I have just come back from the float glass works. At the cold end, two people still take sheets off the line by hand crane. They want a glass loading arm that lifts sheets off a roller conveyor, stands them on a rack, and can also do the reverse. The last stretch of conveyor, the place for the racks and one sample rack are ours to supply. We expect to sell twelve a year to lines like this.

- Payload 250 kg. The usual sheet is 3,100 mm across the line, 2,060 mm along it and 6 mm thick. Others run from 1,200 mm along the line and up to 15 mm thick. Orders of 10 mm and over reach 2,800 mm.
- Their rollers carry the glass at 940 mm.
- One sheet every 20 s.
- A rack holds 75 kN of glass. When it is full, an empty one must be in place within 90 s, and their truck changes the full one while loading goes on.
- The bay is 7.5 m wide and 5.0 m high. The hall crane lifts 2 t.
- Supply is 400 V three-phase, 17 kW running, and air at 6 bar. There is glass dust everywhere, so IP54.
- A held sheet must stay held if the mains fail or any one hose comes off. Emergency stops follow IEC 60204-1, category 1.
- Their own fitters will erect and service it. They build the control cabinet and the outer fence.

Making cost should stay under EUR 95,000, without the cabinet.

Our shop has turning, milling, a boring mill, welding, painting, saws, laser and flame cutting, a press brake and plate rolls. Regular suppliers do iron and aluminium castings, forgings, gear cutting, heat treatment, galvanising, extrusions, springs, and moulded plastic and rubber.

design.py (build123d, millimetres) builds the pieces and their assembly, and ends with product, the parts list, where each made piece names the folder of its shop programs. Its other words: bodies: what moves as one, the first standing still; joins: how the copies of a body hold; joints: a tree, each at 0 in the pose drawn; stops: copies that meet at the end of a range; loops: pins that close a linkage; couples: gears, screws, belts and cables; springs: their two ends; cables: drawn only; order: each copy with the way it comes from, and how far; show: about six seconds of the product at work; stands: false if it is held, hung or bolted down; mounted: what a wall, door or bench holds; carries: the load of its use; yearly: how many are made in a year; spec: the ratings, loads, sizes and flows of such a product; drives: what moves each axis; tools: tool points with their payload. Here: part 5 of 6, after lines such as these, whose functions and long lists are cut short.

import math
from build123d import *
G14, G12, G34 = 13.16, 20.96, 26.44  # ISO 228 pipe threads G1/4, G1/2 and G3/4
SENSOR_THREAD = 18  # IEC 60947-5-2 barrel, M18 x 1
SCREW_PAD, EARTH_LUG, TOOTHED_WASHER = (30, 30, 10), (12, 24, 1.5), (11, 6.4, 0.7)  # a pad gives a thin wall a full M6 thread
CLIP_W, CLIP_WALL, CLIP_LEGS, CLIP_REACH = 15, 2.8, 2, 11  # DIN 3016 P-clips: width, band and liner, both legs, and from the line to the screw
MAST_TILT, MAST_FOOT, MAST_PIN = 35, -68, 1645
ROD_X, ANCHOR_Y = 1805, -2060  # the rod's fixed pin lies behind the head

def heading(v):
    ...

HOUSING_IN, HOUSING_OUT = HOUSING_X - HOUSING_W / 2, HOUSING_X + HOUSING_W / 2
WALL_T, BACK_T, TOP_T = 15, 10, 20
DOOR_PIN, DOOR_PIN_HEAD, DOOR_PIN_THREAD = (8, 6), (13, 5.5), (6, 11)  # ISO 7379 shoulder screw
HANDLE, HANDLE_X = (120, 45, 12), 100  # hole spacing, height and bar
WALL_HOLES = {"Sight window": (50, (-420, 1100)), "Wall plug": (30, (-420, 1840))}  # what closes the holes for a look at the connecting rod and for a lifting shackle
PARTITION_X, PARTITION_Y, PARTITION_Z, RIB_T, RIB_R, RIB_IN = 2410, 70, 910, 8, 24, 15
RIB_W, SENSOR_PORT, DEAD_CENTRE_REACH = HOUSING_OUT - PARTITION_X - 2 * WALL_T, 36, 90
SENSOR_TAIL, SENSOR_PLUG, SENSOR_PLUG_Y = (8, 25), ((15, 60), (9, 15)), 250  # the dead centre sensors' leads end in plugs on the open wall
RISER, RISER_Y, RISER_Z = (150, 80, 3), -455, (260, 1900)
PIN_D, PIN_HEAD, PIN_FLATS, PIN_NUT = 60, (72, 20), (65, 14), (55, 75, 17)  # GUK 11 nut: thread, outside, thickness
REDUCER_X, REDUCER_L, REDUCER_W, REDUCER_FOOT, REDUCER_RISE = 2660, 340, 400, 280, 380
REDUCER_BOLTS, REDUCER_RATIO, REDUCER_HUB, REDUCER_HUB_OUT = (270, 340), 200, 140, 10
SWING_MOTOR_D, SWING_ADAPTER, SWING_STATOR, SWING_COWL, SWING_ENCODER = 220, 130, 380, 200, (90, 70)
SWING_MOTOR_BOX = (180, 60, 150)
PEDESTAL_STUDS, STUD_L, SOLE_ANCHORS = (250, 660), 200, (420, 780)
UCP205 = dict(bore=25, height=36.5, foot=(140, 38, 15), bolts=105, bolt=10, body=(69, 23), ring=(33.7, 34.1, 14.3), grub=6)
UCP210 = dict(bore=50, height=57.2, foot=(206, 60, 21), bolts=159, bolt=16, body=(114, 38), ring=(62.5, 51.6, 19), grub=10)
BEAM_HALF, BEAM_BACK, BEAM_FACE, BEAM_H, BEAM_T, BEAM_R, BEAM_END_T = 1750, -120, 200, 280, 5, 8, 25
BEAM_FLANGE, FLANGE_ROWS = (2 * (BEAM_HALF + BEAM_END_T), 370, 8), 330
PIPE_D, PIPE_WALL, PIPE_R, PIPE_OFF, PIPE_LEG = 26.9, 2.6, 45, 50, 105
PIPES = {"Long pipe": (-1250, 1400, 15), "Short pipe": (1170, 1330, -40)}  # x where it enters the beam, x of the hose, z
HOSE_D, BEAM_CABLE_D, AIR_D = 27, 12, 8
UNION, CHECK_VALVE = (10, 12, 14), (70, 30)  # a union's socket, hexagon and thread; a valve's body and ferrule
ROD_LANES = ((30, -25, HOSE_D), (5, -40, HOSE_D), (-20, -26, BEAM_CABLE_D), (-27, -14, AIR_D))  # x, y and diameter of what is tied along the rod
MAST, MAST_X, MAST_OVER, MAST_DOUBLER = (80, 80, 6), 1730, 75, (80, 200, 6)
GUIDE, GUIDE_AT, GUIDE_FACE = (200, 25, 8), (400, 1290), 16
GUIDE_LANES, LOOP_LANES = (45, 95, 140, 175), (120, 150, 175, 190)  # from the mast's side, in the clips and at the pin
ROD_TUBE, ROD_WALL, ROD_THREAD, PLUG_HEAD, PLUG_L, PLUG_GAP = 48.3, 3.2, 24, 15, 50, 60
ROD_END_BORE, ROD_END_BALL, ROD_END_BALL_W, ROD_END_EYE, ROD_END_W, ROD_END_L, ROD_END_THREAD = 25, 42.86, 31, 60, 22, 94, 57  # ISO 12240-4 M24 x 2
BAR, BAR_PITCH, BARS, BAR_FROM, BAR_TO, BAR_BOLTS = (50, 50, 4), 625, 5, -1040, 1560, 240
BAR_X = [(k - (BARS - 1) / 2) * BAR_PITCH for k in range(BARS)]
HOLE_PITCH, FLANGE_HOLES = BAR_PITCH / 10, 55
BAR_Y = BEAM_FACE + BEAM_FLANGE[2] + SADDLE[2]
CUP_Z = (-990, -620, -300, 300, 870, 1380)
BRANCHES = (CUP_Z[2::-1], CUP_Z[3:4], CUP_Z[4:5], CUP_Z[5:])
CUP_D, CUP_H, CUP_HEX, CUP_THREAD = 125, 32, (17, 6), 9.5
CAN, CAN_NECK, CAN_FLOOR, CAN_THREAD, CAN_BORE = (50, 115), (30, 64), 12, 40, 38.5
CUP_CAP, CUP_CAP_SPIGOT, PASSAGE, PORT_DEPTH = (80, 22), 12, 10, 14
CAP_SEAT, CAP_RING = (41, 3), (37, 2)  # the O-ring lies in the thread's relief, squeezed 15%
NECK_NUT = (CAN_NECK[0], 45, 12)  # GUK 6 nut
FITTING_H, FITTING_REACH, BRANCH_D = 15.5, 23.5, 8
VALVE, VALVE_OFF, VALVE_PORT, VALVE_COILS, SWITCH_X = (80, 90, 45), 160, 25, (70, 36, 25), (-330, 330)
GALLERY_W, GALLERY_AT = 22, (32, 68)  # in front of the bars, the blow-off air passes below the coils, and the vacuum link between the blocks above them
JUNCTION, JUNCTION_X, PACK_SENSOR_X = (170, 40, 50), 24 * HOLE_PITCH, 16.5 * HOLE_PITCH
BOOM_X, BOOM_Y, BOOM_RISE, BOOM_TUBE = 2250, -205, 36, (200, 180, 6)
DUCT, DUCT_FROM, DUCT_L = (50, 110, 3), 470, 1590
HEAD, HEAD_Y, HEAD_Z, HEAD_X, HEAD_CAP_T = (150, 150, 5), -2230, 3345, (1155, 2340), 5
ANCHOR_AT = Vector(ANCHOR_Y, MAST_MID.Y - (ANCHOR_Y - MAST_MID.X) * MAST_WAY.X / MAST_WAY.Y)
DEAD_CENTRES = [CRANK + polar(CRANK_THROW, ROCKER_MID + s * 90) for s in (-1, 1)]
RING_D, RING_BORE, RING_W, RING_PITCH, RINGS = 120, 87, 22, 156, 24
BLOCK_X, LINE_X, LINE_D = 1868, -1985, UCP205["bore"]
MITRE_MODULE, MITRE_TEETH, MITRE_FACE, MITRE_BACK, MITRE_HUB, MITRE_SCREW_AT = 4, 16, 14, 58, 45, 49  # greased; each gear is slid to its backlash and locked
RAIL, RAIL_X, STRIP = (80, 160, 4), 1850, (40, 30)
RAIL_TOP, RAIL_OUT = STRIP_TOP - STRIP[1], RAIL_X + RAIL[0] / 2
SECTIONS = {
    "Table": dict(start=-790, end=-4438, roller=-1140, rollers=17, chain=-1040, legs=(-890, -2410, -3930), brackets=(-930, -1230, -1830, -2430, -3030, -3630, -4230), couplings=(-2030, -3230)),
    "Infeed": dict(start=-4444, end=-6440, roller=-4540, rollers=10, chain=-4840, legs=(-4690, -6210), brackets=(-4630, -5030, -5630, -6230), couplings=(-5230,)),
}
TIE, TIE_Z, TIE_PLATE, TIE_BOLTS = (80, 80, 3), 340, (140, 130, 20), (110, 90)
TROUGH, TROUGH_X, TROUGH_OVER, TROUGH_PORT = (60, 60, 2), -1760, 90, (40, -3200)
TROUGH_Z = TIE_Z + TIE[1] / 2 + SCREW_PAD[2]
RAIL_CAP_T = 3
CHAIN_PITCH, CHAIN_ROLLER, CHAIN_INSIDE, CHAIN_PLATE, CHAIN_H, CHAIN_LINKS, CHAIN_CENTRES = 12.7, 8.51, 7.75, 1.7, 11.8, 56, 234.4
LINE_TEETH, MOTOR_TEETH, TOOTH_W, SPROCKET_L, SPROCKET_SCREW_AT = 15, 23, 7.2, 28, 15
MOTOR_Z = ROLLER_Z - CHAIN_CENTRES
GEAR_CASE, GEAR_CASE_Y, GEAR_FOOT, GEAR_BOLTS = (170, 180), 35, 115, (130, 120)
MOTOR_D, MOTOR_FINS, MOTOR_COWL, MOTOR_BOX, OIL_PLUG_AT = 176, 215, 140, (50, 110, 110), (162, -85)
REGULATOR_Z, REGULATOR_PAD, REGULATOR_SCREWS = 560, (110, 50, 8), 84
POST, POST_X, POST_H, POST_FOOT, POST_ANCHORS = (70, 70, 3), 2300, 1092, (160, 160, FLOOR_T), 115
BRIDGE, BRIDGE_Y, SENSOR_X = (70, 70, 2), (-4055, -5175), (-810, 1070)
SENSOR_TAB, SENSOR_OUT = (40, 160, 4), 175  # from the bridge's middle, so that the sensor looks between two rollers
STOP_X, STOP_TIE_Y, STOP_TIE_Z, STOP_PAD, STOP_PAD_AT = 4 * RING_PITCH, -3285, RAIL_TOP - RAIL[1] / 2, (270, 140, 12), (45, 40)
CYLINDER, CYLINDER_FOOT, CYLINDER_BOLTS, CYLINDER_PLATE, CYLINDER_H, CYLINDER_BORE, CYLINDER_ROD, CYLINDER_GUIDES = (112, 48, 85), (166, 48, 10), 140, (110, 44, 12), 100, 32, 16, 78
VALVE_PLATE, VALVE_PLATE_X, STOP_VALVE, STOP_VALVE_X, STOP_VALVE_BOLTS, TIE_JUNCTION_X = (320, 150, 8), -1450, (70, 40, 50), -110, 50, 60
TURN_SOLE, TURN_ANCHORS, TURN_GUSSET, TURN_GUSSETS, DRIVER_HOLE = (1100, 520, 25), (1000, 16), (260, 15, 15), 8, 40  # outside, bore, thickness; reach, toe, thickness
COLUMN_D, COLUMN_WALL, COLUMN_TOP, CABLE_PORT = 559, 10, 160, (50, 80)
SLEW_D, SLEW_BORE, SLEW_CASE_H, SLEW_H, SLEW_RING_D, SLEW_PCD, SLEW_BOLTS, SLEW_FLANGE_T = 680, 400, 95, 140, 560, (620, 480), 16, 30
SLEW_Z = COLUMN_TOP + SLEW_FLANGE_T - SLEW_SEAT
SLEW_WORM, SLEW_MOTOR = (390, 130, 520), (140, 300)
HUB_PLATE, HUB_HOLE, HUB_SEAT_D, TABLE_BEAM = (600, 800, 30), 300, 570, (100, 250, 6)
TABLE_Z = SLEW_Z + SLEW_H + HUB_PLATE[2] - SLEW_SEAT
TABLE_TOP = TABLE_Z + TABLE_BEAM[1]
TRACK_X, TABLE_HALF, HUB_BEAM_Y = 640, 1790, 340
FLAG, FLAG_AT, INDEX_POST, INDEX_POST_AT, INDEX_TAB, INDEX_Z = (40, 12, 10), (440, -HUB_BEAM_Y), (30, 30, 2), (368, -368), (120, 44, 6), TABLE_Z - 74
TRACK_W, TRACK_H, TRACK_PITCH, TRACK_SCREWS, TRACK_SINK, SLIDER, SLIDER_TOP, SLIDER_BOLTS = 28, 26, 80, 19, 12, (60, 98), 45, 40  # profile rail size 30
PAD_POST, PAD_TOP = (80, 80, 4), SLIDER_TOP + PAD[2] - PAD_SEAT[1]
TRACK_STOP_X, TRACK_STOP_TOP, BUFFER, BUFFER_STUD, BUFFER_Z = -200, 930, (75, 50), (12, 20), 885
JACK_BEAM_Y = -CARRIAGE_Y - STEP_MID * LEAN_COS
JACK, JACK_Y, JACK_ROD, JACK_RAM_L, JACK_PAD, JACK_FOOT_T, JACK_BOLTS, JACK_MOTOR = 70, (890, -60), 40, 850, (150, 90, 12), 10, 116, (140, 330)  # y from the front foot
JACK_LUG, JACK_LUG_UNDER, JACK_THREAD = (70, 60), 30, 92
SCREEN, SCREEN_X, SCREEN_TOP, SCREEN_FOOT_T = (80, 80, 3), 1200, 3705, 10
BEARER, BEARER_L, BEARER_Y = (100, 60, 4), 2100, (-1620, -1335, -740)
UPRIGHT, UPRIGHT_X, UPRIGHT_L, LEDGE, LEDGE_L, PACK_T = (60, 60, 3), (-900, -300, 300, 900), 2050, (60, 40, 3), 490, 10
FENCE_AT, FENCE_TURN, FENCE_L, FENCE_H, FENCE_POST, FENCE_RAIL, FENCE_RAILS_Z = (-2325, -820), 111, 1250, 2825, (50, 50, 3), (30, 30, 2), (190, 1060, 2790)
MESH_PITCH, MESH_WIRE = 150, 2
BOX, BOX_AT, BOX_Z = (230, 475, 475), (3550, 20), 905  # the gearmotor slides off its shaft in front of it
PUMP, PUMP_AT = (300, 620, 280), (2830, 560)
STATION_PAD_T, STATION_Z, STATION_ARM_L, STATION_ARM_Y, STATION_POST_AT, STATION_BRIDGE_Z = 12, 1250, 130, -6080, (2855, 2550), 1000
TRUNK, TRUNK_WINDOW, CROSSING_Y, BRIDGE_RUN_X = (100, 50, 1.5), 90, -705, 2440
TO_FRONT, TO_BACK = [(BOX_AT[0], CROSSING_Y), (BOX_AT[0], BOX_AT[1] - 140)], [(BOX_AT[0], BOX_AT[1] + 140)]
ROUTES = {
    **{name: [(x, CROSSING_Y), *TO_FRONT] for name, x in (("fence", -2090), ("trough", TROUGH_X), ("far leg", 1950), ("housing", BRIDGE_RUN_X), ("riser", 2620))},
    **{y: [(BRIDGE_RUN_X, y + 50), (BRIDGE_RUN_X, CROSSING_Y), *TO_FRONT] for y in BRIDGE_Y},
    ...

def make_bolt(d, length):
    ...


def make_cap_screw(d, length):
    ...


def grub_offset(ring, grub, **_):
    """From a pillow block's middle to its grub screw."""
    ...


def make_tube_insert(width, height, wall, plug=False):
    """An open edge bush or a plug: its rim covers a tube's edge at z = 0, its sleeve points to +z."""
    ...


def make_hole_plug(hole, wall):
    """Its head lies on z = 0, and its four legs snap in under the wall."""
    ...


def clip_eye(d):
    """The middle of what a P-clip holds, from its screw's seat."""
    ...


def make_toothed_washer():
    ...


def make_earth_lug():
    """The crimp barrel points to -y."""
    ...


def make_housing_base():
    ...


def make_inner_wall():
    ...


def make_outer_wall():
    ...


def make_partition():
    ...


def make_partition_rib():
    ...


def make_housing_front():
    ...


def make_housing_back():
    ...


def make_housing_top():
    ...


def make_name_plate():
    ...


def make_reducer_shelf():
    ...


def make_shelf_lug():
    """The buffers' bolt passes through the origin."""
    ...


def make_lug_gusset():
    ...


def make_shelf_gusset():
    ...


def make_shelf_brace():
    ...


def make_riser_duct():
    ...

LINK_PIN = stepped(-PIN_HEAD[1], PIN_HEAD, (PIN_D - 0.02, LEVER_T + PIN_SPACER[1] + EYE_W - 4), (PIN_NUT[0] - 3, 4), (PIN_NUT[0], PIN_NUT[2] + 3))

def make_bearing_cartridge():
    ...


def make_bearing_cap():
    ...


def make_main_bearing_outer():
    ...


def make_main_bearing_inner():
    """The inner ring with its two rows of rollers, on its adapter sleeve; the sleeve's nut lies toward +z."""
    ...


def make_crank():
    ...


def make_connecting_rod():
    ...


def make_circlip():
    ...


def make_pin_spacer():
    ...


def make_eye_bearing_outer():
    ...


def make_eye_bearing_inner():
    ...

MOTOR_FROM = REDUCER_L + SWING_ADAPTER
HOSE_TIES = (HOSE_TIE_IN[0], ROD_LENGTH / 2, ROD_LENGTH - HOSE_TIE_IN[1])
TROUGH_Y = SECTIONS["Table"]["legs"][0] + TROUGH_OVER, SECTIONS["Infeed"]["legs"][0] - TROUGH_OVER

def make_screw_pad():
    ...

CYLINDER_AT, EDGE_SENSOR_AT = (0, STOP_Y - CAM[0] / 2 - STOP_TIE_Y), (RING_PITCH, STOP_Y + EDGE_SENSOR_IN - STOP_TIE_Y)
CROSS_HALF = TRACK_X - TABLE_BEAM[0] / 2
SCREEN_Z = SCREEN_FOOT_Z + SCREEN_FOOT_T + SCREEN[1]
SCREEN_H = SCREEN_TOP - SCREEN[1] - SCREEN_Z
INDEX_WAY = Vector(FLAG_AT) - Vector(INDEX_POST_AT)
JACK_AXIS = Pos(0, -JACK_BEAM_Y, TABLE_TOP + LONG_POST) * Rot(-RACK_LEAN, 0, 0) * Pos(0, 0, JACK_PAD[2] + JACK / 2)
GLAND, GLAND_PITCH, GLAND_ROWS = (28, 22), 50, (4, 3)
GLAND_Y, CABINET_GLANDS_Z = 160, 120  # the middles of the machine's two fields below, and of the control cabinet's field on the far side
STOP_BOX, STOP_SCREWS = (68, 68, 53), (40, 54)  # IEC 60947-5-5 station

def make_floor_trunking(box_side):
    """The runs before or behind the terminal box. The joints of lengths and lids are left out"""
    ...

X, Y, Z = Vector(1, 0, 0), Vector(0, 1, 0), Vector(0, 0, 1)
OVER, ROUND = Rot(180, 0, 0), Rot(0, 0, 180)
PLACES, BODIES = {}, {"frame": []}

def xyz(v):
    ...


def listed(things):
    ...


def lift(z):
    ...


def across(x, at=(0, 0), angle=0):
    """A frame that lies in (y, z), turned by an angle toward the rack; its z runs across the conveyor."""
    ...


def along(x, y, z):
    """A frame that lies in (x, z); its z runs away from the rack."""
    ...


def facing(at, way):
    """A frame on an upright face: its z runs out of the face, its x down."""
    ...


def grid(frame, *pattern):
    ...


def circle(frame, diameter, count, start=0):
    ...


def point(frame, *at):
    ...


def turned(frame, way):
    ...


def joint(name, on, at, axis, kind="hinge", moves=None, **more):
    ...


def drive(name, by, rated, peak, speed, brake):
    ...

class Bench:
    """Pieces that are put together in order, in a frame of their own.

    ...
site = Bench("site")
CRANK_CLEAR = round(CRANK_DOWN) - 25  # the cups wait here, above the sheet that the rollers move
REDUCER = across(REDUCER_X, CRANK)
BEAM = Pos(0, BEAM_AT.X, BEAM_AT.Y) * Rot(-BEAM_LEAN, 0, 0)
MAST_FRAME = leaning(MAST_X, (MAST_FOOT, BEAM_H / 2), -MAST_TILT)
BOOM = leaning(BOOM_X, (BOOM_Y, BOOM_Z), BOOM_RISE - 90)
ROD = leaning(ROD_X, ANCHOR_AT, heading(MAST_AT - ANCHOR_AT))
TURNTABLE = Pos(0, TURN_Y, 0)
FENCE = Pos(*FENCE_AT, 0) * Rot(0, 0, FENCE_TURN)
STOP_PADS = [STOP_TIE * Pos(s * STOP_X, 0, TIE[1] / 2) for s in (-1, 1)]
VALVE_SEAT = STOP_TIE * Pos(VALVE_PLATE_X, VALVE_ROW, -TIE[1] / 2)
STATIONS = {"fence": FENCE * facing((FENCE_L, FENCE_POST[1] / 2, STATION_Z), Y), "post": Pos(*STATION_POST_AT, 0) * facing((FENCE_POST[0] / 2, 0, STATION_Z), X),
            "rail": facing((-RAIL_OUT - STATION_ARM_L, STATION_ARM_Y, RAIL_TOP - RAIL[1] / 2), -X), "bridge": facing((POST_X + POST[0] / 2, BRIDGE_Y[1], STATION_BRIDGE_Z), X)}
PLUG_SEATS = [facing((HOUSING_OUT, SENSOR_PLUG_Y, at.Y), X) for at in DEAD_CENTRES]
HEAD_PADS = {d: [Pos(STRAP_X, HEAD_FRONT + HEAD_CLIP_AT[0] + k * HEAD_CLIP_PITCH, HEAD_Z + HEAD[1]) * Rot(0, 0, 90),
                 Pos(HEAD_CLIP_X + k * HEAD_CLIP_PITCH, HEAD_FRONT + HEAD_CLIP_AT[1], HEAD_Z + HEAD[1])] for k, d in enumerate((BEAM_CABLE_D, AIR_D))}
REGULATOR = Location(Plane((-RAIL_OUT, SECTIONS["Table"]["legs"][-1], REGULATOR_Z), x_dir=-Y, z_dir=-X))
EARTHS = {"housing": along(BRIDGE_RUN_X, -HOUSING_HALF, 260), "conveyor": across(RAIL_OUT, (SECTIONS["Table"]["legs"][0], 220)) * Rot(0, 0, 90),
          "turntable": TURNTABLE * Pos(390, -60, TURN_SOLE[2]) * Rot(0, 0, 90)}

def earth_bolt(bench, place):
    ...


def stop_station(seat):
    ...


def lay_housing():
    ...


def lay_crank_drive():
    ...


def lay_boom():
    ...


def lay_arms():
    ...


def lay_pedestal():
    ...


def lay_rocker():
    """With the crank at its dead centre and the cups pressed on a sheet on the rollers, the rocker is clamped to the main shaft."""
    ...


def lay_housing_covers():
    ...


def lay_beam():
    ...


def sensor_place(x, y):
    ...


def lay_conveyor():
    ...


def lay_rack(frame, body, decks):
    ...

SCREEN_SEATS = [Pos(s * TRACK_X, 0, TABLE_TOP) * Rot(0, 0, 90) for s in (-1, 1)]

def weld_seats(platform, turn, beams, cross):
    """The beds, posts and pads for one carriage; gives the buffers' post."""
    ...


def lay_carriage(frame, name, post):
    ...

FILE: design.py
def lay_turntable():
    base = Bench("turntable base", TURNTABLE)
    sole = base.floor("Turntable sole", Location())
    column = base.put("Column", lift(TURN_SOLE[2]), weld=sole)
    gussets = base.put("Column gusset", [spot * along(0, TURN_GUSSET[2] / 2, 0) for spot in circle(lift(TURN_SOLE[2]), COLUMN_D, TURN_GUSSETS, 180 / TURN_GUSSETS)], 200 * Z, weld=[sole, column])
    base.put("Column flange", lift(COLUMN_TOP), weld=[column, *gussets])
    index = Pos(*INDEX_POST_AT, 0) * Rot(0, 0, 90 - heading(INDEX_WAY))
    post = base.put("Index post", index * lift(TURN_SOLE[2]), weld=sole)
    base.put("Index tab", index * lift(INDEX_Z), weld=post)
    base.put("Screw pad", TURNTABLE.inverse() * EARTHS["turntable"], 30, weld=sole)
    earth_bolt(base, TURNTABLE.inverse() * EARTHS["turntable"])
    base.put("Index sensor", Pos(*FLAG_AT, INDEX_Z) * OVER, 70)
    base.put(f"Grommet {CABLE_PORT[0]}", across(COLUMN_D / 2 - COLUMN_WALL - 0.6, (0, CABLE_PORT[1])), 20)
    slew = base.unit({"Slewing drive": "frame", "Slewing ring": "turntable"}, lift(SLEW_Z))
    base.put("Bolt M16x50", circle(lift(COLUMN_TOP) * OVER, SLEW_PCD[0], SLEW_BOLTS, 180 / SLEW_BOLTS), COLUMN_TOP + 60)
    site.take(base, 100 * Z)

    platform, middle = Bench("platform", TURNTABLE, "turntable"), TABLE_Z + TABLE_BEAM[1] / 2
    hub = platform.put("Hub plate", lift(TABLE_Z - HUB_PLATE[2]))
    inner = platform.put("Hub beam", [across(-CROSS_HALF, (s * HUB_BEAM_Y, middle)) for s in (-1, 1)], 200 * Z, weld=hub)
    beams = platform.put("Table beam", [along(s * TRACK_X, TABLE_HALF, middle) for s in (-1, 1)], 300 * Z, weld=inner)
    outer = platform.put("Cross beam", [across(-CROSS_HALF, (s * y, TABLE_TOP - RAIL[1] / 2)) for y in (JACK_BEAM_Y, TABLE_HALF - RAIL[0] / 2) for s in (-1, 1)], 200 * Z, weld=beams)
    for beam, x, seat in zip(beams, (-TRACK_X, TRACK_X), SCREEN_SEATS):
        platform.put("Table cap", [along(x, y, middle) for y in (-TABLE_HALF, TABLE_HALF + RAIL_CAP_T)], 300 * Z, weld=beam)
        platform.put("Jack pad", seat, 50, weld=beam)
    stops = [weld_seats(platform, turn, beams[::1 - 2 * k], (outer[k], inner[k])) for k, turn in enumerate((Location(), ROUND))]
    site.take(platform, 100 * Z)
    site.put("Bolt M16x50", circle(TURNTABLE * lift(TABLE_Z), SLEW_PCD[1], SLEW_BOLTS, 180 / SLEW_BOLTS), 400, "turntable")
    decks = lay_carriage(TURNTABLE, "rack step", stops[0])
    lay_carriage(TURNTABLE * ROUND, "spare step", stops[1])

    screen = Bench("screen", TURNTABLE, "turntable")
    mouths = [across(-SCREEN_X - SCREEN[0] / 2, (0, z)) for z in (SCREEN_Z - SCREEN[1] / 2, SCREEN_TOP - SCREEN[1] / 2)]
    low = screen.put("Screen rail", mouths[0])
    screen.put("Screen foot", [seat * lift(JACK_PAD[2]) for seat in SCREEN_SEATS], -50, weld=low)
    posts = screen.put("Screen post", grid(lift(SCREEN_Z), SCREEN_X, 1, 3, 1), weld=low)
    high = screen.put("Screen rail", mouths[1], 100 * Z, weld=posts)
    for x, pair in ((-SCREEN_X / 2, posts[:2]), (SCREEN_X / 2, posts[1:])):
        screen.put("Screen sheet", along(x, -SCREEN[1] / 2, SCREEN_Z + SCREEN_H / 2), weld=[low, high, *pair])
    for rail, mouth in zip((low, high), mouths):
        screen.inserts("Screen plug", rail, mouth, 2 * SCREEN_X + SCREEN[0])
    site.take(screen, 100 * Z)
    site.put("Bolt M10x20", [spot for seat in SCREEN_SEATS for spot in grid(TURNTABLE * seat * lift(JACK_PAD[2] + SCREEN_FOOT_T), JACK_BOLTS, 1, 2, 1)], 25, "turntable")
    lay_rack(TURNTABLE, "rack step", decks)
    joint("turntable", "frame", point(TURNTABLE, 0, 0, SLEW_Z), Z, range=[0, 180], after={"crank": CRANK_CLEAR})
    drive("turntable", slew, 2700, 4300, 6, True)  # 0.75 kW at 1400 rpm is 5.1 N m; 38% of it passes the gearbox and the worm, 1400:1


def fence_post(at):
    post = site.put("Fence post", at * lift(POST_FOOT[2]), weld=site.floor("Post foot", at))
    site.inserts("Fence plug", post, at * lift(FENCE_H) * OVER)
    return post


def lay_surroundings():
    posts = [fence_post(FENCE * Pos(x, 0, 0)) for x in (0, FENCE_L)]
    rails = site.put("Fence rail", [FENCE * across(FENCE_POST[0] / 2, (0, z)) for z in FENCE_RAILS_Z], turned(FENCE, 100 * Y), weld=posts)
    site.put("Fence mesh", FENCE * along(FENCE_L / 2, FENCE_RAIL[0] / 2 + MESH_WIRE, (FENCE_RAILS_Z[0] + FENCE_RAILS_Z[-1]) / 2), -50, weld=rails)
    for name, post in (("fence", posts[1]), ("post", fence_post(Pos(*STATION_POST_AT, 0)))):
        site.put("Fence pad", STATIONS[name], weld=post)
    at = Pos(*BOX_AT, 0)
    foot = site.floor("Post foot", at)
    post = site.put("Box post", at * lift(POST_FOOT[2]), weld=foot)
    site.put("Post foot", at * lift(BOX_Z - POST_FOOT[2]), weld=post)
    site.put("Terminal box", at * lift(BOX_Z), 50)
    site.bolt(16, 40, grid(at * lift(BOX_Z - POST_FOOT[2]) * OVER, POST_ANCHORS, POST_ANCHORS, 2, 2))
    stop_station(at * facing((BOX[0] / 2 + 6, 0, BOX_Z + BOX[2] * 0.7), X))
    for pad in STATIONS.values():
        stop_station(pad * lift(STATION_PAD_T))
    site.floor("Vacuum pump", Pos(*PUMP_AT, 0))


lay_housing()
for trunking in ("Front trunking", "Back trunking"):
    site.floor(trunking, Location())
lay_crank_drive()
lay_arms()
lay_pedestal()
lay_rocker()
lay_boom()
lay_housing_covers()
lay_beam()
lay_conveyor()
lay_turntable()
lay_surroundings()


# ---------------------------------------------------------------- cables and hoses
CABLES, HERE = [], Location()
# The glands before and behind the terminal box's post, which the cables take in turn
FRONT_GLANDS, BACK_GLANDS = (iter([spot.position for spot in grid(Pos(BOX_AT[0], BOX_AT[1] + s * GLAND_Y, BOX_Z - GLAND[1]), GLAND_PITCH, GLAND_PITCH, *GLAND_ROWS)]) for s in (-1, 1))
TROUGH_LANE_Z = TROUGH_Z + TROUGH[2] + 14
EARTH_GREEN, AIR_BLUE, AIR_RED = "#6fa52c plastic", "#2f6fc0 plastic", "#b5382a plastic"


def cable(d, *runs, finish="black rubber", bend=4):
    """Each run is (body, frame, corners), rounded to a radius of so many diameters; between two runs the cable hangs free."""
    through = []
    for body, frame, corners in runs:
        spots = [point(frame, Vector(corner)) for corner in corners]
        ways = [(b - a).normalized() for a, b in zip(spots, spots[1:])]
        stations = [(spots[0], ways[0])]
        for spot, before, after in zip(spots[1:], ways, ways[1:]):
            tangent = bend * d * math.tan(math.radians(before.get_angle(after) / 2))
            stations += [(spot - before * tangent, before), (spot + after * tangent, after)]
        through += [[body, xyz(spot), xyz(way)] for spot, way in [*stations, (spots[-1], ways[-1])]]
    CABLES.append({"d": d, "finish": finish, "through": through})


def trunked(d, route, lane, level=0):
    """The corners of a lane in the floor trunking, so far to the left of a route's middle, from over its first window to over its last."""
    spots = [Vector(*spot, TRUNK[2] + 12 * level + d / 2 + 0.5) for spot in route]
    lefts = [Z.cross((b - a).normalized()) for a, b in zip(spots, spots[1:])]
    inside = [spot + (before + after) * lane / (1 + before.dot(after)) for spot, before, after in zip(spots, [lefts[0], *lefts], [*lefts, lefts[-1]])]
    return [inside[0] + 110 * Z, *inside, inside[-1] + 110 * Z]


def way_to_box(d, route, lane, level=0):
    """Through the floor trunking and up into the next free gland."""
    way, gland = trunked(d, ROUTES[route], lane, level), next(BACK_GLANDS if ROUTES[route][-1] in TO_BACK else FRONT_GLANDS)
    return [*way[:-1], way[-1] + 350 * Z, gland - 120 * Z, gland]


def fixed(d, *corners, **look):
    cable(d, ("frame", HERE, corners), **look)


def through_trough(lane, level, rear=True):
    """Along the cable trough to over its front mouth's window, from beyond its rear mouth or from its port."""
    x, z = TROUGH_X + lane, TROUGH_LANE_Z + 14 * level
    return [*([(x, TROUGH_Y[1] - 130 - 3 * lane, z)] if rear else [(x, TROUGH_PORT[1], z)]), (x, CROSSING_Y, z)]

def up_the_boom(riser_x, duct_y, turn_at):
    """From the riser into the duct under the boom, and out at its top."""
    lane = -(BOOM_TUBE[0] + DUCT[0]) / 2
    entry = point(BOOM, lane, duct_y, turn_at)
    return [(riser_x, RISER_Y, entry.Z), (entry.X + 150, entry.Y, entry.Z), entry, point(BOOM, lane, duct_y, DUCT_FROM + DUCT_L + 110)]


def on_mast(k, height):
    """A point in line with the clips of the line k on the hose guides."""
    return point(MAST_FRAME, clip_eye(ROD_LANES[k][2]).position.Z - GUIDE_FACE, -MAST[1] / 2 - GUIDE_LANES[k], height)


def along_the_rod(k):
    """The run of the line k through the ties; toward a loop it swings out from the rod."""
    (x, y, d), first, last = ROD_LANES[k], HOSE_TIES[0] - 20, HOSE_TIES[-1] + 30
    return "rod", ROD, [(x, y - 40, first - 120)] * (d in HEAD_PADS) + [(x, y, first), (x, y, last), (x, y - 20, last + 120)]


def down_the_mast(k):
    """From the crown of its loop, on the pin's axis, through both clips."""
    lane = -MAST[1] / 2 - LOOP_LANES[k]
    return [point(MAST_FRAME, 0, lane, MAST_PIN), point(MAST_FRAME, 60, lane, MAST_PIN - 45), on_mast(k, GUIDE_AT[1] + 50), on_mast(k, 210)]


def lay_hoses():
    for k, (_, end, z) in enumerate(PIPES.values()):
        outlet, riser = PUMP_AT[0] - 40 + 80 * k, HOUSING_OUT + 45 + 35 * k
        start, back = PUMP_AT[1] - PUMP[1] / 2 - 40, BEAM_BACK - PIPE_OFF
        duct, mast = up_the_boom(riser, 32 - 30 * k, 345 + 30 * k), down_the_mast(k)
        loop = [(2040, -1990 - 20 * k, 3090 - 40 * k), (1960 + 15 * k, -1990 - 20 * k, 3160 - 20 * k)]
        cable(HOSE_D, ("frame", HERE, [(outlet, start, 110), (outlet, 60, 110), (riser, -240, 110), (riser, RISER_Y, 110), *duct, *loop]), along_the_rod(k),
              ("beam", BEAM, [*mast, (mast[-1].X, back, z), (end + UNION[1] + CHECK_VALVE[0], back, z)]), bend=3.3)
    for x in BAR_X:
        tee = -CAN[1] - CUP_CAP[1] - FITTING_H + BAR_Y
        valve = BEAM_FACE + BEAM_FLANGE[2] + 10 + VALVE[2] / 2
        for k, cups in zip((0, 0, 1, 2), BRANCHES):
            s, beside = math.copysign(1, cups[0]), x + 10 + 15 * k
            port, lane, mouth = x + VALVE_OFF + (k - 1) * VALVE_PORT, s * (BEAM_FLANGE[1] / 2 + 35 + 30 * k), FITTING_REACH - 5
            onto_bar = [(beside, tee, lane), (beside, tee, cups[0] - 250), (x, tee, cups[0] - 150)] if k else [(x, tee, lane)]
            cable(BRANCH_D, ("beam", BEAM, [(port, valve, s * (VALVE[1] / 2 - 5)), (port, valve, lane), (port, tee, lane), *onto_bar, (x, tee, cups[0] - s * mouth)]), finish="clear")
            for a, b in zip(cups, cups[1:]):
                cable(BRANCH_D, ("beam", BEAM, [(x, tee, a + s * mouth), (x, tee, b - s * mouth)]), finish="clear")
    from_block_to_block(GALLERY_AT[0])


def from_block_to_block(z):
    """The hoses that join one gallery of each valve block to the next."""
    y, mouth = BEAM_FACE + BEAM_FLANGE[2] + GALLERY_AT[1], VALVE[0] / 2 - 10
    for a, b in zip(BAR_X, BAR_X[1:]):
        cable(AIR_D, ("beam", BEAM, [(a + VALVE_OFF + mouth, y, z), (b + VALVE_OFF - mouth, y, z)]), finish="clear")


def up_to_the_beam(k, riser, duct_y, turn_at):
    """The runs of the cable (k = 2) or the air hose (k = 3): up the riser, round the head, along the rod and down the mast's guides."""
    aside, d = 14 * (k - 2), ROD_LANES[k][2]
    first, second = ((pad * lift(SCREW_PAD[2]) * clip_eye(d)).position for pad in HEAD_PADS[d])
    side, x, y, top = HEAD_X[1] + 55 + aside, second.X, first.Y, first.Z
    round_head = [(side, HEAD_Y + 100, HEAD_Z - 150), (side, y, HEAD_Z), (side, y, top + 60), (HEAD_X[1] - 200, y, top), (x, y, top)]
    loop = [(x, ANCHOR_Y + aside, top), (x, ANCHOR_Y + aside, ANCHOR_AT.Y), (x - 60, ANCHOR_Y + aside, ANCHOR_AT.Y)]  # it ends along the axis of the rod's fixed pin
    return [(riser, RISER_Y, 180), *up_the_boom(riser, duct_y, turn_at), *round_head, *loop], along_the_rod(k), down_the_mast(k)


def lay_air():
    """From the regulator to the stops' valve and cylinders, and to the blow-off valves on the beam."""
    out, front = point(REGULATOR, 25, 0, REGULATOR_PAD[2] + 29), point(REGULATOR, -25, 0, REGULATOR_PAD[2] + 29)
    valve = point(VALVE_SEAT, STOP_VALVE_X, 0, STOP_VALVE[2] / 4)
    fixed(AIR_D, front, front + 200 * Y, (front.X, valve.Y - 200, RAIL_TOP - RAIL[1] - 30), (front.X, valve.Y, RAIL_TOP - RAIL[1] - 30), (-RAIL_X + 110, valve.Y, RAIL_TOP - RAIL[1] - 30),
          valve - 120 * X, valve - STOP_VALVE[0] / 2 * X, finish=AIR_BLUE)
    for k, pad in enumerate(STOP_PADS):
        port, inlet, lane = valve + Vector(25 - 50 * k, 12, STOP_VALVE[2] / 4), point(pad, 0, CYLINDER_AT[1] - CYLINDER[1] / 2, STOP_PAD[2] + 16), STOP_TIE_Y - 10 - 10 * k
        fixed(6, port, (port.X, port.Y, inlet.Z), (port.X, lane, inlet.Z), (inlet.X, lane, inlet.Z), inlet, finish=AIR_BLUE)
    trough, (rise, rod, mast) = through_trough(-14, 0), up_to_the_beam(3, HOUSING_OUT + 103, -19, 395)
    floor = trunked(AIR_D, [ROUTES["trough"][0], ROUTES["riser"][0]], 30, 1)
    x, y, z = BEAM_HALF + BEAM_END_T + 25, BEAM_FACE + BEAM_FLANGE[2] + GALLERY_AT[1], -GALLERY_AT[0]
    cable(AIR_D, ("frame", HERE, [out, out - 100 * Y, (out.X, out.Y - 100, TROUGH_LANE_Z - 20), (out.X, trough[0][1], TROUGH_LANE_Z - 20), *trough, *floor, *rise]), rod,
          ("beam", BEAM, [*mast, (x, -100, 230), (x, y, 215), (x, y, z), (BAR_X[-1] + VALVE_OFF + VALVE[0] / 2 - 10, y, z)]), finish=AIR_RED)
    from_block_to_block(z)


def lay_beam_cables():
    rise, rod, mast = up_to_the_beam(2, HOUSING_OUT + 120, -32, 410)
    low, junction = mast[-1], Vector(JUNCTION_X, BEAM_FACE - JUNCTION[2], FLANGE_ROWS / 2)
    cable(BEAM_CABLE_D, ("frame", HERE, [*way_to_box(BEAM_CABLE_D, "riser", 21)[::-1], *rise]), rod,
          ("beam", BEAM, [*mast, (low.X - 100, low.Y, 200), (JUNCTION_X + 60, low.Y, 200), (JUNCTION_X + 60, 40, junction.Z), junction + 60 * X]))
    front, over = BEAM_FACE + BEAM_FLANGE[2], BEAM_FLANGE[1] / 2 + 12
    plugs = [(x + VALVE_OFF - VALVE_COILS[0] / 2, front + VALVE[2] + 14) for x in BAR_X] + [(x - 6, front + 58) for x in SWITCH_X]
    leads = [[(x, y, 0), (x - 30, y, 0), (x - 30, y, over)] for x, y in plugs] + [[(PACK_SENSOR_X, BEAM_FACE - 35, FLANGE_ROWS / 2)]]
    for k, lead in enumerate(sorted(leads, reverse=True)):
        (x, _, z), port, lane = lead[-1], junction + (45 - 17 * k) * X, junction.Y - 25 - 6 * k
        cable(5, ("beam", BEAM, [*lead, (x, lane, z), (x + 40, lane, BEAM_H / 2 + 3), (port.X - 70, lane, BEAM_H / 2 + 3), (port.X, lane, port.Z), port]), bend=3.2)


def lay_drive_cables():
    """From the swing motor, its brake and its encoder down beside the riser, and from the dead centre sensors down the wall, into the floor trunking."""
    motor = point(REDUCER, -SWING_MOTOR_D / 2 - 30, REDUCER_RISE - SWING_MOTOR_BOX[2] / 2, MOTOR_FROM + 130)
    encoder = point(REDUCER, 0, REDUCER_RISE, MOTOR_FROM + SWING_STATOR + SWING_COWL + SWING_ENCODER[1])
    low, beside = RISER_Z[0], HOUSING_OUT + RISER[0] + 15
    for d, start, y, lane in ((18, motor, RISER_Y, -16), (10, motor - 60 * X, RISER_Y + 25, 12)):
        fixed(d, start, start - 230 * Z, (REDUCER_X + REDUCER_L + 60, y, motor.Z - 230), (beside, y, motor.Z - 50), (beside, y, low), *way_to_box(d, "drive", lane)[1:])
    fixed(8, encoder, encoder + 60 * X, encoder + Vector(60, 0, -160), (motor.X, RISER_Y - 20, motor.Z - 100), (beside, RISER_Y - 25, motor.Z - 20),
          (beside, RISER_Y - 25, low), *way_to_box(8, "drive", 23)[1:])
    for k, (at, seat) in enumerate(zip(DEAD_CENTRES, PLUG_SEATS)):
        (body, sleeve), down = SENSOR_PLUG, SENSOR_PLUG_Y + 90 + 15 * k
        plug, half = (seat * clip_eye(body[0])).position, (body[1] / 2 + sleeve[1]) * Y
        fixed(5, (PARTITION_X + WALL_T + SENSOR_TAIL[1], at.X, at.Y), (HOUSING_OUT + 25, at.X, at.Y), plug - 2 * half, plug - half)
        fixed(5, plug + half, (plug.X, down, plug.Z), (plug.X, down, low), *way_to_box(5, "sensors", 33 + 7 * k))
    pump = Vector(PUMP_AT[0] + 42, PUMP_AT[1] + 100, 240)
    fixed(12, pump, (ROUTES["pump"][0][0], pump.Y, pump.Z), *way_to_box(12, "pump", -21)[1:])


def lay_conveyor_cables():
    table, infeed = (Vector(LINE_X - MOTOR_D / 2 - 18, section["chain"] + GEAR_CASE_Y + GEAR_CASE[1] + MOTOR_FINS, MOTOR_Z - 20 - MOTOR_BOX[2] / 2) for section in SECTIONS.values())
    fixed(12, table, table - 250 * Z, *way_to_box(12, "fence", -21))
    trough = through_trough(14, 0)
    fixed(12, infeed, (infeed.X, infeed.Y, TROUGH_LANE_Z), (infeed.X, trough[0][1], TROUGH_LANE_Z), *trough, *way_to_box(12, "trough", -7))
    junction = point(VALVE_SEAT, TIE_JUNCTION_X, 0, JUNCTION[2] / 2)
    port, trough = junction + JUNCTION[1] / 2 * Y, through_trough(0, 0, rear=False)
    fixed(12, port, port + 100 * Y, (TROUGH_X, port.Y + 100, port.Z - 120), (TROUGH_X, TROUGH_PORT[1] - 4, port.Z - 220), (TROUGH_X, TROUGH_PORT[1] - 4, TROUGH_LANE_Z), trough[1], *way_to_box(12, "trough", 7), bend=3.2)
    for k, pad in enumerate(STOP_PADS):
        plug, face, end = point(pad, *EDGE_SENSOR_AT, -35), STOP_TIE_Y + TIE[0] / 2 + 3, junction + Vector(JUNCTION[0] / 2, 0, 5 - 10 * k)
        fixed(5, plug, (plug.X, plug.Y, end.Z - 15), (plug.X - 100, face, end.Z), (end.X + 150, face, end.Z), end + 60 * X, end)
    fixed(5, point(VALVE_SEAT, STOP_VALVE_X + 15, 0, 0.75 * STOP_VALVE[2]), point(VALVE_SEAT, TIE_JUNCTION_X - JUNCTION[0] / 2, 0, 0.75 * STOP_VALVE[2]))
    for k, (x, y) in enumerate((x, y) for y in BRIDGE_Y for x in SENSOR_X):
        plug, back = point(sensor_place(x, y), 0, 0, SENSOR_TAB[2] + 35), y + BRIDGE[0] / 2 + 3
        high, low, down = plug.Z + 25, POST_H + 12 - 6 * (k % 2), POST_X - 10 + 20 * (k % 2)
        fixed(5, plug, (x, plug.Y, high), (x + 70, plug.Y, high), (x + 200, back, low), (down, back, low), (down, back, 220), *way_to_box(5, y, 12 * k - 18, 1))


def lay_turntable_cables():
    offset, worm, length = SLEW_WORM
    box = point(TURNTABLE, offset + SLEW_MOTOR[0] / 2 + 15, length / 2 + 100, SLEW_Z + worm / 2 - 40)
    fixed(12, box, box - 95 * Z, *way_to_box(12, "turntable", 21), bend=3.2)
    for k, turn in enumerate((HERE, ROUND)):
        end, lane = point(JACK_AXIS, 65 + JACK_MOTOR[1], JACK_Y[0] - 60, -65), 14 * k - 7
        port = point(TURNTABLE, COLUMN_D / 2 + 120, lane, CABLE_PORT[1])
        cable(10, ("turntable", TURNTABLE * turn, [end, end + 60 * X, (end.X + 60, -30, end.Z), (40, -30, end.Z), (40, -30, SLEW_Z + SLEW_H)]),
              ("frame", HERE, [(60, port.Y, 200), (60, port.Y, port.Z), port, *way_to_box(10, "turntable", lane)]))
    plug = point(TURNTABLE, *FLAG_AT, INDEX_Z - 35)
    fixed(5, plug, plug - 100 * Z, *way_to_box(5, "turntable", -12, 1))


def lay_safety_cables():
    for place, (route, lane) in zip(EARTHS.values(), (("housing", 32), ("far leg", -32), ("turntable", -32))):
        lug, out = (point(place, 0, -EARTH_LUG[1] - length, SCREW_PAD[2] + 4) for length in (0, 60))
        fixed(6, lug, out, *way_to_box(6, route, lane), finish=EARTH_GREEN)

    def lead(name, aside=0):
        return [point(STATIONS[name], STOP_BOX[0] / 2 + down, aside, STATION_PAD_T + STOP_BOX[2] / 2) for down in (0, 80)]

    def down_the_fence(aside):
        """From the fence's station down its post and along its foot."""
        return [*lead("fence", aside), *(point(FENCE, *at) for at in ((FENCE_L + aside, 30, STATION_Z - 250), (FENCE_L + aside, 30, 150 - aside), (150, 0, 150 - aside)))]

    for name, route, lane in (("post", "post", 40), ("bridge", BRIDGE_Y[1], -40)):
        top, below = lead(name)
        fixed(6, top, below, below + Vector(-30, 0, -150), (below.X - 30, below.Y, 250), *way_to_box(6, route, lane))
    fixed(6, *down_the_fence(-8), *way_to_box(6, "fence", 40))
    (top, below), trough, under = lead("rail"), through_trough(-14, 1), RAIL_TOP - RAIL[1] - 35
    fixed(6, top, below, (-RAIL_OUT - 10, below.Y + 150, under), (-RAIL_OUT - 10, trough[0][1] - 250, under), (trough[0][0], trough[0][1] - 100, trough[0][2]), trough[1],
          *trunked(6, [ROUTES["trough"][0], ROUTES["fence"][0]], 30, 1), *down_the_fence(8)[::-1])


lay_hoses()
lay_air()
lay_beam_cables()
lay_drive_cables()
lay_conveyor_cables()
lay_turntable_cables()
lay_safety_cables()


# ---------------------------------------------------------------- pieces
ORANGE, YELLOW, AMBER, BLUE, GREY, SLATE = (f"{colour} paint" for colour in ("#e08a12", "#e3b21a", "#e39a28", "#1f4597", "#7d878e", "#27465e"))
S235, S355, C45, CRMO, ALLOY = "mild steel S235", "structural steel S355", "steel C45", "alloy steel 42CrMo4", "aluminium 6061-T6"
PIECES = {}


def made(material, finish, names):
    PIECES.update({name: {"folder": name.lower().replace(" ", "_"), "material": material, "finish": finish} for name in names.split(", ")})


def bought(what, finish, parts, material="steel"):
    """The parts of one article, as {piece: grams}."""
    PIECES.update({name: {"bought": what, "finish": finish, "material": material, "grams": grams} for name, grams in parts.items()})


def thread(name, male, d, pitch, length, places=Location()):
    """Threads that run from each place along its z."""
    PIECES[name].setdefault("threads", []).extend({"male": male, "d": d, "pitch": pitch, "from": xyz(at.position), "to": xyz(point(at, 0, 0, length))} for at in listed(places))


made(S235, BLUE, "Housing base, Inner wall, Outer wall, Partition, Partition rib, Housing front, Housing back, Housing top, Door, Hatch cover, Pivot cover")
made(S235, BLUE, "Boom foot, Boom, Boom knee, Boom duct, Head plate, Head, Head cap, Head strap, Anchor lug, Sight cover")
made(S235, BLUE, "Pedestal base, Pedestal end, Pedestal side, Pedestal top, Bar saddle")
made(S235, BLUE, "Table rail, Infeed rail, Table strip, Infeed strip, Bracket, Drive bracket, Bracket gusset, Leg, Leg sleeve, Foot plate, Foot tongue, Tie, Tie plate")
made(S235, BLUE, "Motor plate, Motor gusset, Regulator pad, Bridge post, Post foot, Turntable sole, Column, Column gusset, Column flange, Index post, Index tab")
made(S235, BLUE, "Rail cap, Screw pad, Table tray, Infeed tray, Table comb, Infeed comb, Guard back, Stop pad, Valve plate, Station arm, Station pad")
made(S235, GREY, "Sole plate, Riser duct, Reducer shelf, Shelf gusset, Shelf brace, Shelf lug, Lug gusset")
made(S235, ORANGE, "Torque tube, Shaft disc, Arm tube, Arm cheek, Arm lid, Arm cap, Beam shell, Beam floor, Beam flange, Beam end, Beam tab, Bulkhead, Middle bulkhead, Mast bulkhead, Tank tube")
made(S235, ORANGE, "Long pipe, Short pipe, Pipe stay, Mast, Mast plate, Mast cap, Mast gusset, Mast doubler, Hose guide, Rod tube, Fence post, Fence rail, Box post")
made(S235, ORANGE, "Cross beam, Table cap, Index flag, Bed wedge, Track bed, Track stop, Short post, Long post, Jack pad, Screen foot, Screen rail, Screen post, Screen sheet")
made(S235, ORANGE, "Carriage beam, Carriage side, Slider pad, Apron, Deck plate, Tapped plate, Jack lug")
made(S235, YELLOW, "Table cover, Infeed cover, Cover end, Guard face, Guard band, Guard lug")
made(S235, AMBER, "Roller tube, Roller disc")
made(S235, SLATE, "Upright, Rack top, Rack prop, Rack lug, Rack eye")
made(S235, "zinc steel", "Cable trough, End washer, Bar sleeve, Motor shim")
made("stainless steel 304", "stainless steel", "Bridge, Sensor tab")
made(S355, BLUE, "Bearing cartridge, Bearing cap")
made(S355, GREY, "Rocker, Crank, Connecting rod, Torque arm foot, Torque arm web, Torque arm lug")
made(S355, ORANGE, "Rod plug, Hub plate, Table beam, Hub beam, Cone bearer, Rack cone")
made(S355, SLATE, "Skid, Bearer, Ledge, Ledge wedge")
made(CRMO, "steel", "Crank shaft")  # from quenched and tempered bar
made(S355, "steel", "Main shaft, Near shaft, Beam stub, Rod pin, Drive journal, Idle journal")
made(C45, "steel", "Link pin, Pin spacer, Table line shaft, Infeed line shaft, Line extension")
made("acetal (POM)", "white plastic", "Stop cam")
made(ALLOY, "aluminium", "Suction bar, Cup cap")
made(ALLOY, "black anodised aluminium", "Cup guide")
made("stainless steel 303", "stainless steel", "Cup stem")
made("spring steel", "steel", "Cup spring")
made("brass C260", "brass", "Name plate")
made("rubber EPDM", "black rubber", "Ledge pad, Back pad")
PIECES["Beam cap"] = {**PIECES["Rail cap"], "finish": ORANGE}
PIECES["Fence pad"] = {**PIECES["Station pad"], "finish": ORANGE}
for name in PLACES:
    standard = {"Bolt": "ISO4017", "Cap screw": "ISO4762", "Set screw": "ISO4026", "Nut": "ISO4032", "Thin nut": "ISO4035"}.get(name.rpartition(" ")[0])
    if standard:
        PIECES[name] = {"bought": f"{standard} {name.rpartition(' ')[2]}"}
PIECES.update({"Levelling stud": {"bought": f"ROD M24x{STUD_L}"}, "Stem seal": {"bought": "ORING 15x2.5"}, "Cap seal": {"bought": "ORING 37x2"}})
bought("self-locking slotted nut GUK 6, M30 x 1.5, with nylon insert", "zinc steel", {"Lock nut GUK6": 65})
bought("self-locking slotted nut GUK 11, M55 x 2, with nylon insert", "zinc steel", {"Lock nut GUK11": 240})
bought("bore circlip DIN 472 90 x 3, groove 93.5 x 3.15", "blackened steel", {"Circlip": 44}, "spring steel")
bought("self-centring locking assembly 120 x 165, 15 clamping screws M14, 35 kN m", "blackened steel", {"Locking assembly": 7400})
bought("rubber buffer for a torque arm, 130 x 21 x 40, 70 Shore", "black rubber", {"Torque buffer": 620}, "rubber NR")
bought("shoulder screw ISO 7379 8 x 6, M6", "blackened steel", {"Door pin": 10})
bought("bow handle 120, tapped M6", "black plastic", {"Door handle": 60}, "aluminium")
bought("parallel key DIN 6885 A 28 x 16 x 280", "steel", {"Drive key": 960})
bought("parallel key DIN 6885 A 8 x 7 x 36", "steel", {"Line key": 15})
bought("sealed spherical roller bearing 23028 K, 140 x 210 x 53, on adapter sleeve H 3028 with lock nut and washer, clamps a shaft of 125", "steel", {"Main bearing outer": 2600, "Main bearing inner": 7100})
bought("maintenance-free spherical plain bearing GE60, 60 x 90 x 44", "blackened steel", {"Eye bearing outer": 500, "Eye bearing inner": 530})
bought("shaft seal DIN 3760 125 x 150 x 12, NBR", "black rubber", {"Shaft seal": 110}, "rubber NBR")
bought("plummer block 524 with floating spherical roller bearing and adapter sleeve, shaft 110", GREY, {"Plummer block": 32000, "Plummer ring": 6500}, "cast iron")
bought("sealed pillow block bearing of series 205, shaft 25", GREY, {"Pillow block UCP205": 715, "Insert ring UCP205": 86}, "cast iron")
bought("sealed pillow block bearing of series 210, shaft 50", "#2b2f33 paint", {"Pillow block UCP210": 2450, "Insert ring UCP210": 351}, "cast iron")
bought("rod end ISO 12240-4, bore 25, stud M24 x 2", "zinc steel", {"Rod end": 481, "Rod end ball": 169})
bought(f"parallel-shaft reducer {REDUCER_RATIO}:1 with brake motor 400 V 11 kW, brake 80 N m, thermal protector and absolute encoder, hollow shaft 100", GREY,
       {"Swing reducer": 175000, "Swing output": 45000, "Swing motor": 78000, "Swing brake": 20000}, "cast iron")
bought("three-phase motor 400 V 1.5 kW with thermal protector, encoder and helical gears 20:1, 71 rpm", GREY, {"Conveyor gearmotor": 32000, "Conveyor output": 2500}, "cast iron")
bought("slewing drive 21 inch with worm, gearbox and brake motor 400 V 0.75 kW, thermal protector and absolute encoder, 1 rpm", GREY, {"Slewing drive": 105000, "Slewing ring": 65000}, "cast iron")
bought("ball screw jack of the 10 kN size, stroke 700, with brake motor 400 V 0.75 kW, thermal protector, absolute encoder and two limit switches", GREY, {"Step jack": 31000, "Jack ram": 6000})
bought("profile rail size 30, 1520 long, with two blocks of 48 kN dynamic and 71 kN static", "steel", {"Track": 6800, "Slider": 880})
bought("rubber buffer 75 x 50 with stud M12", "zinc steel", {"Buffer stud": 120})
bought("rubber buffer 75 x 50 with stud M12", "black rubber", {"Track buffer": 240}, "rubber NR")
bought("two-piece clamp coupling for shafts of 25, 400 N m", "blackened steel", {"Line coupling": 620})
bought("peel shim for pillow blocks of series 205, 2 thick in leaves of 0.1", "stainless steel", {"Line shim": 80}, "stainless steel")
bought("guided air cylinder, bore 32, stroke 30, spring return, with foot plate", "aluminium", {"Stop cylinder": 1150}, "aluminium")
bought("guided air cylinder, bore 32, stroke 30, spring return, with foot plate", "steel", {"Stop slide": 750})
bought("3/2 air solenoid valve, normally closed, with push-in ports and silencer, 24 V 2 W", "aluminium", {"Stop valve": 220}, "aluminium")
bought("mitre gear, module 4, 16 teeth, bore 25, tapped M8, case-hardened", "blackened steel", {"Mitre gear": 400}, "case-hardening steel 16MnCr5")
bought("sprocket 08B-1, 15 teeth, bore 25 with keyway", "blackened steel", {"Line sprocket": 290})
bought("sprocket 08B-1, 23 teeth, bore 25 with keyway", "blackened steel", {"Motor sprocket": 510})
bought(f"roller chain 08B-1, {CHAIN_LINKS} links, one of them a connecting link", "blackened steel", {"Chain": 490})
bought("conveyor roller ring 120 x 22 for tube 88.9", "black rubber", {"Roller ring": 125}, "rubber EPDM")
bought("vacuum suction cup 125 mm, flat, nitrile, G1/4 male with sealing ring, 660 N at -60 kPa", "aluminium", {"Cup nipple": 26}, "aluminium")
bought("vacuum suction cup 125 mm, flat, nitrile, G1/4 male with sealing ring, 660 N at -60 kPa", "black rubber", {"Suction cup": 85}, "rubber NBR")
bought("push-in swivel elbow G1/4 with sealing ring for tube 8", "nickel", {"Push-in elbow": 22}, "brass")
bought("push-in swivel tee G1/4 with sealing ring for tube 8", "nickel", {"Push-in tee": 30}, "brass")
bought("block of four bistable 3/2 vacuum valves, which keep their place without current, with a normally closed blow-off valve, a switch on each outlet and an IO-Link plug, "
       "inlet G1/2 with non-return valve and sealing ring, a flow check valve in each outlet and in both link ports, 24 V 12 W", "aluminium", {"Vacuum valve": 1400}, "aluminium")
bought("non-return valve for vacuum, G3/4 with sealing ring, and crimped ferrule for hose 19 x 27", "brass", {"Check valve": 380}, "brass")
bought("screw plug G1/4 with sealing ring", "zinc steel", {"Tank plug": 18})
bought("plain bush 20 x 23 x 20, steel with PTFE lining and wiper", "bronze", {"Stem bush": 15})
bought("vacuum switch G1/4 with sealing ring, 24 V PNP", "stainless steel", {"Vacuum switch": 120}, "stainless steel")
bought("IO-Link junction box, 8 ports M12, 24 V 4 A", "black plastic", {"Junction box": 300}, "PBT-GF30")
bought("inductive sensor M18, 8 mm, 24 V PNP", "nickel", {"Index sensor": 70}, "brass")
bought("inductive sensor M18, long barrel, 8 mm, 24 V PNP, with a fixed lead", "nickel", {"Dead centre sensor": 90}, "brass")
bought("M12 plug and socket IEC 61076-2-101, A-coded, IP67", "black plastic", {"Sensor plug": 30}, "PA6")
bought("photoelectric glass sensor M18, 300 mm, 24 V PNP", "nickel", {"Glass sensor": 70}, "brass")
bought("ultrasonic distance sensor M18, 30 to 400 mm, 24 V, 4 to 20 mA", "nickel", {"Pack sensor": 70}, "brass")
bought("filter regulator G1/4 with gauge, bracket and two outlets, 10 bar", "#c9ccce paint", {"Air regulator": 450}, "aluminium")
bought("rotary vane vacuum pump 40 m3/h, 400 V 1.1 kW, with thermal protector, filter, regulator set to -70 kPa, and two outlets with non-return valves", GREY, {"Vacuum pump": 42000}, "cast iron")
bought("terminal box IP65 with terminals and 36 glands, 400 V 40 A", "#c9ccce paint", {"Terminal box": 16000})
bought("steel floor trunking 100 x 50 with chequered lid and grommets in its outlets, 11.3 m with its bends and tees", "zinc steel", {"Front trunking": 39000})
bought("steel floor trunking 100 x 50 with chequered lid and grommets in its outlets, 7.3 m with its bends and tees", "zinc steel", {"Back trunking": 25000})
bought("mushroom stop button in its enclosure, latching, 2 NC, 24 V", "#e8c81e plastic", {"Stop station": 150}, "PC")
bought("mushroom stop button in its enclosure, latching, 2 NC, 24 V", "#c0281e plastic", {"Stop button": 40}, "PC")
for size, grams in ((AIR_D, 10), (BEAM_CABLE_D, 12), (SENSOR_PLUG[0][0], 14), (HOSE_D, 20)):
    bought(f"rubber-lined P-clip DIN 3016 for {size}, band {CLIP_W}", "zinc steel", {f"P-clip {size}": grams})
bought("snap-in sight window for hole 50 in plate 15", "clear", {"Sight window": 8}, "PC")
bought("snap-in plug for hole 30 in plate 15", "black plastic", {"Wall plug": 3}, "PA6")
bought("snap-in plug for hole 36 in plate 2", "#7d878e plastic", {"Guard plug": 3}, "PA6")
bought("rubber grommet for hole 50 in plate 10, bore 43", "black rubber", {"Grommet 50": 8}, "rubber EPDM")
bought("rubber grommet for hole 36 in plate 15, bore 29", "black rubber", {"Wall grommet": 8}, "rubber EPDM")
bought("rubber grommet for hole 40 in plate 2, bore 33", "black rubber", {"Trough grommet": 3}, "rubber EPDM")
bought("open edge bush for tube 110 x 50 x 3", "black plastic", {"Duct bush": 12}, "HDPE")
bought("open edge bush for tube 150 x 80 x 3", "black plastic", {"Riser bush": 17}, "HDPE")
bought("open edge bush for tube 60 x 60 x 2", "black plastic", {"Trough bush": 8}, "HDPE")
for name, (width, height, wall) in (("Bar", BAR), ("Bearer", BEARER), ("Rack top", UPRIGHT), ("Ledge", LEDGE), ("Screen", SCREEN), ("Fence", FENCE_POST), ("Stop", PAD_POST)):
    bought(f"plug for tube {width} x {height} x {wall}", "#b9bdc0 plastic" if name == "Bar" else "black plastic", {f"{name} plug": round(width * height / 250)}, "HDPE")
bought("toothed lock washer DIN 6797 A 6.4", "zinc steel", {"Toothed washer": 0.3}, "spring steel")
bought("welding nipple DN20 with socket 26.9 and thread G3/4", "zinc steel", {"Hose union": 120})
bought("cable tie 9 x 360", "black plastic", {"Hose tie": 5}, "PA6")
bought("ring cable lug M6 for 10 mm2", "nickel", {"Earth lug": 5}, "copper")
bought("diamond wire mesh panel with edge strip", ORANGE, {"Fence mesh": 3400})
bought("float glass 3100 x 2060 x 6", "clear", {"Glass sheet": 96000}, "glass")
PIECES["Glass sheet"]["prop"] = PIECES["Hose tie"]["flexible"] = True
for name, nut, pitch in (("Lock nut GUK6", NECK_NUT, 1.5), ("Lock nut GUK11", PIN_NUT, 2)):
    thread(name, False, nut[0], pitch, nut[2])
for name, d, pitch, length in (("Cup nipple", G14, 1.337, CUP_THREAD), ("Push-in elbow", G14, 1.337, -7), ("Push-in tee", G14, 1.337, -7), ("Vacuum switch", G14, 1.337, -BEAM_FLANGE[2]),
                               ("Tank plug", G14, 1.337, -12), ("Vacuum valve", G12, 1.814, -BEAM_FLANGE[2]), ("Door pin", 6, 1, -DOOR_PIN_THREAD[1]), ("Buffer stud", 12, 1.75, -BUFFER_STUD[1]),
                               ("Dead centre sensor", SENSOR_THREAD, 1, -DEAD_CENTRE_REACH), *((f"{kind} sensor", SENSOR_THREAD, 1, -60) for kind in ("Glass", "Pack", "Index"))):
    thread(name, True, d, pitch, length)
for size, name in ((UCP205, "Insert ring UCP205"), (UCP210, "Insert ring UCP210")):
    thread(name, False, size["grub"], {6: 1, 10: 1.5}[size["grub"]], (size["ring"][0] - size["bore"]) / 2, Pos(0, -grub_offset(**size), size["height"] + size["bore"] / 2))
thread("Rod end", True, ROD_THREAD, 2, ROD_END_THREAD, lift(-ROD_END_L))
thread("Jack ram", True, 20, 2.5, 40, Rot(90, 0, 0) * lift(JACK_THREAD - 40))
thread("Hose union", True, G34, 1.814, UNION[2], lift(UNION[1]))
thread("Check valve", False, G34, 1.814, UNION[2] + 4)
thread("Door handle", False, 6, 1, 14, grid(Location(), 1, HANDLE[0], 1, 2))
thread("Mitre gear", False, 8, 1.25, (MITRE_HUB - LINE_D) / 2, Pos(LINE_D / 2, 0, MITRE_SCREW_AT) * Rot(0, 90, 0))
thread("Stop slide", False, 8, 1.25, -15, lift(CYLINDER_H))
thread("Stop valve", False, 6, 1, 12, grid(Location(), STOP_VALVE_BOLTS, 1, 2, 1))
for name in ("Line sprocket", "Motor sprocket"):
    thread(name, False, 6, 1, (MITRE_HUB - LINE_D) / 2, Pos(0, LINE_D / 2, SPROCKET_SCREW_AT) * Rot(-90, 0, 0))
thread("Swing reducer", False, 20, 2.5, 36, grid(Pos(0, -REDUCER_FOOT, REDUCER_L / 2) * Rot(-90, 0, 0), *REDUCER_BOLTS[::-1], 2, 2))
thread("Conveyor gearmotor", False, 10, 1.5, 20, grid(Pos(0, GEAR_CASE[1] / 2, -GEAR_FOOT), *GEAR_BOLTS, 2, 2))
thread("Slewing drive", False, 16, 2, 30, circle(Location(), SLEW_PCD[0], SLEW_BOLTS, 180 / SLEW_BOLTS))
thread("Slewing ring", False, 16, 2, -30, circle(lift(SLEW_H), SLEW_PCD[1], SLEW_BOLTS, 180 / SLEW_BOLTS))
thread("Slider", False, 8, 1.25, -14, grid(lift(SLIDER_TOP), SLIDER_BOLTS, SLIDER_BOLTS, 2, 2))
thread("Junction box", False, 10, 1.5, 15, grid(Location(), 2 * HOLE_PITCH, 1, 2, 1))
thread("Terminal box", False, 16, 2, 24, grid(Location(), POST_ANCHORS, POST_ANCHORS, 2, 2))
thread("Terminal box", False, 4, 0.7, -14, grid(Pos(BOX[0] / 2 + 6, 0, BOX[2] * 0.7) * Rot(0, 90, 0), *STOP_SCREWS[::-1], 2, 2))

thread("Link pin", True, PIN_NUT[0], 2, -PIN_NUT[2] - 3, lift(LINK_PIN[-1][1]))
thread("Rod plug", False, ROD_THREAD, 2, PLUG_L)
thread("Cup guide", False, CAN_THREAD, 1.5, CUP_CAP_SPIGOT + 4 - CAP_SEAT[1], lift(CAP_SEAT[1] - CAN[1]))
thread("Cup cap", True, CAN_THREAD, 1.5, CUP_CAP_SPIGOT - CAP_SEAT[1], lift(CAP_SEAT[1] - CAN[1]))


def fed(way):
    """Both sheets and both conveyor motors, when the rollers have carried the glass so far from the rack."""
    turn = -round(math.degrees(way / (RING_D / 2)) * LINE_TEETH / MOTOR_TEETH, 1)
    return {"table motor": turn, "infeed motor": turn, "table sheet": way, "infeed sheet": way}


def stops_at(height):
    return {f"stop {k + 1}": height for k in range(len(STOP_PADS))}


def cups_at(depth):
    return {f"cup {bar * len(CUP_Z) + row + 1}": -depth for bar in range(BARS) for row, z in enumerate(CUP_Z) if z not in BRANCHES[-1]}


def copies(name, piece):
    return [place * piece for place in PLACES[name]]


if __name__ == "__main__":
    assembly = Compound(children=[
        *copies("Housing base", make_housing_base()),  # Housing base
        *copies("Outer wall", make_outer_wall()),  # Outer wall
        *copies("Housing front", make_housing_front()),  # Housing front
        *copies("Partition rib", make_partition_rib()),  # Partition rib
        *copies("Partition", make_partition()),  # Partition
        *copies("Inner wall", make_inner_wall()),  # Inner wall
        *copies("Housing back", make_housing_back()),  # Housing back
        *copies("Housing top", make_housing_top()),  # Housing top
        *copies("Reducer shelf", make_reducer_shelf()),  # Reducer shelf
        *copies("Shelf gusset", make_shelf_gusset()),  # Shelf gusset
        *copies("Shelf brace", make_shelf_brace()),  # Shelf brace
        *copies("Shelf lug", make_shelf_lug()),  # Shelf lug
        *copies("Lug gusset", make_lug_gusset()),  # Lug gusset
        *copies("Riser duct", make_riser_duct()),  # Riser duct
        *copies("Screw pad", make_screw_pad()),  # Screw pad
        *copies("Earth lug", make_earth_lug()),  # Earth lug
        *copies("Toothed washer", make_toothed_washer()),  # Toothed washer
        *copies("Bolt M6x10", make_bolt(6, 10)),  # Bolt M6x10
        *copies("Riser bush", make_tube_insert(*RISER)),  # Riser bush
        *copies("Name plate", make_name_plate()),  # Name plate
        *copies("Sight window", make_hole_plug(WALL_HOLES["Sight window"][0], WALL_T)),  # Sight window
        *copies("Wall plug", make_hole_plug(WALL_HOLES["Wall plug"][0], WALL_T)),  # Wall plug
        *copies("Front trunking", make_floor_trunking(0)),  # Front trunking
        *copies("Back trunking", make_floor_trunking(1)),  # Back trunking
        *copies("Bearing cartridge", make_bearing_cartridge()),  # Bearing cartridge
        *copies("Main bearing outer", make_main_bearing_outer()),  # Main bearing outer
        *copies("Main bearing inner", make_main_bearing_inner()),  # Main bearing inner
        *copies("Bearing cap", make_bearing_cap()),  # Bearing cap
        *copies("Cap screw M12x65", make_cap_screw(12, 65)),  # Cap screw M12x65
        *copies("Bolt M12x100", make_bolt(12, 100)),  # Bolt M12x100
        *copies("Connecting rod", make_connecting_rod()),  # Connecting rod
        *copies("Eye bearing outer", make_eye_bearing_outer()),  # Eye bearing outer
        *copies("Eye bearing inner", make_eye_bearing_inner()),  # Eye bearing inner
        *copies("Circlip", make_circlip()),  # Circlip
        *copies("Pin spacer", make_pin_spacer()),  # Pin spacer
        *copies("Crank", make_crank()),  # Crank
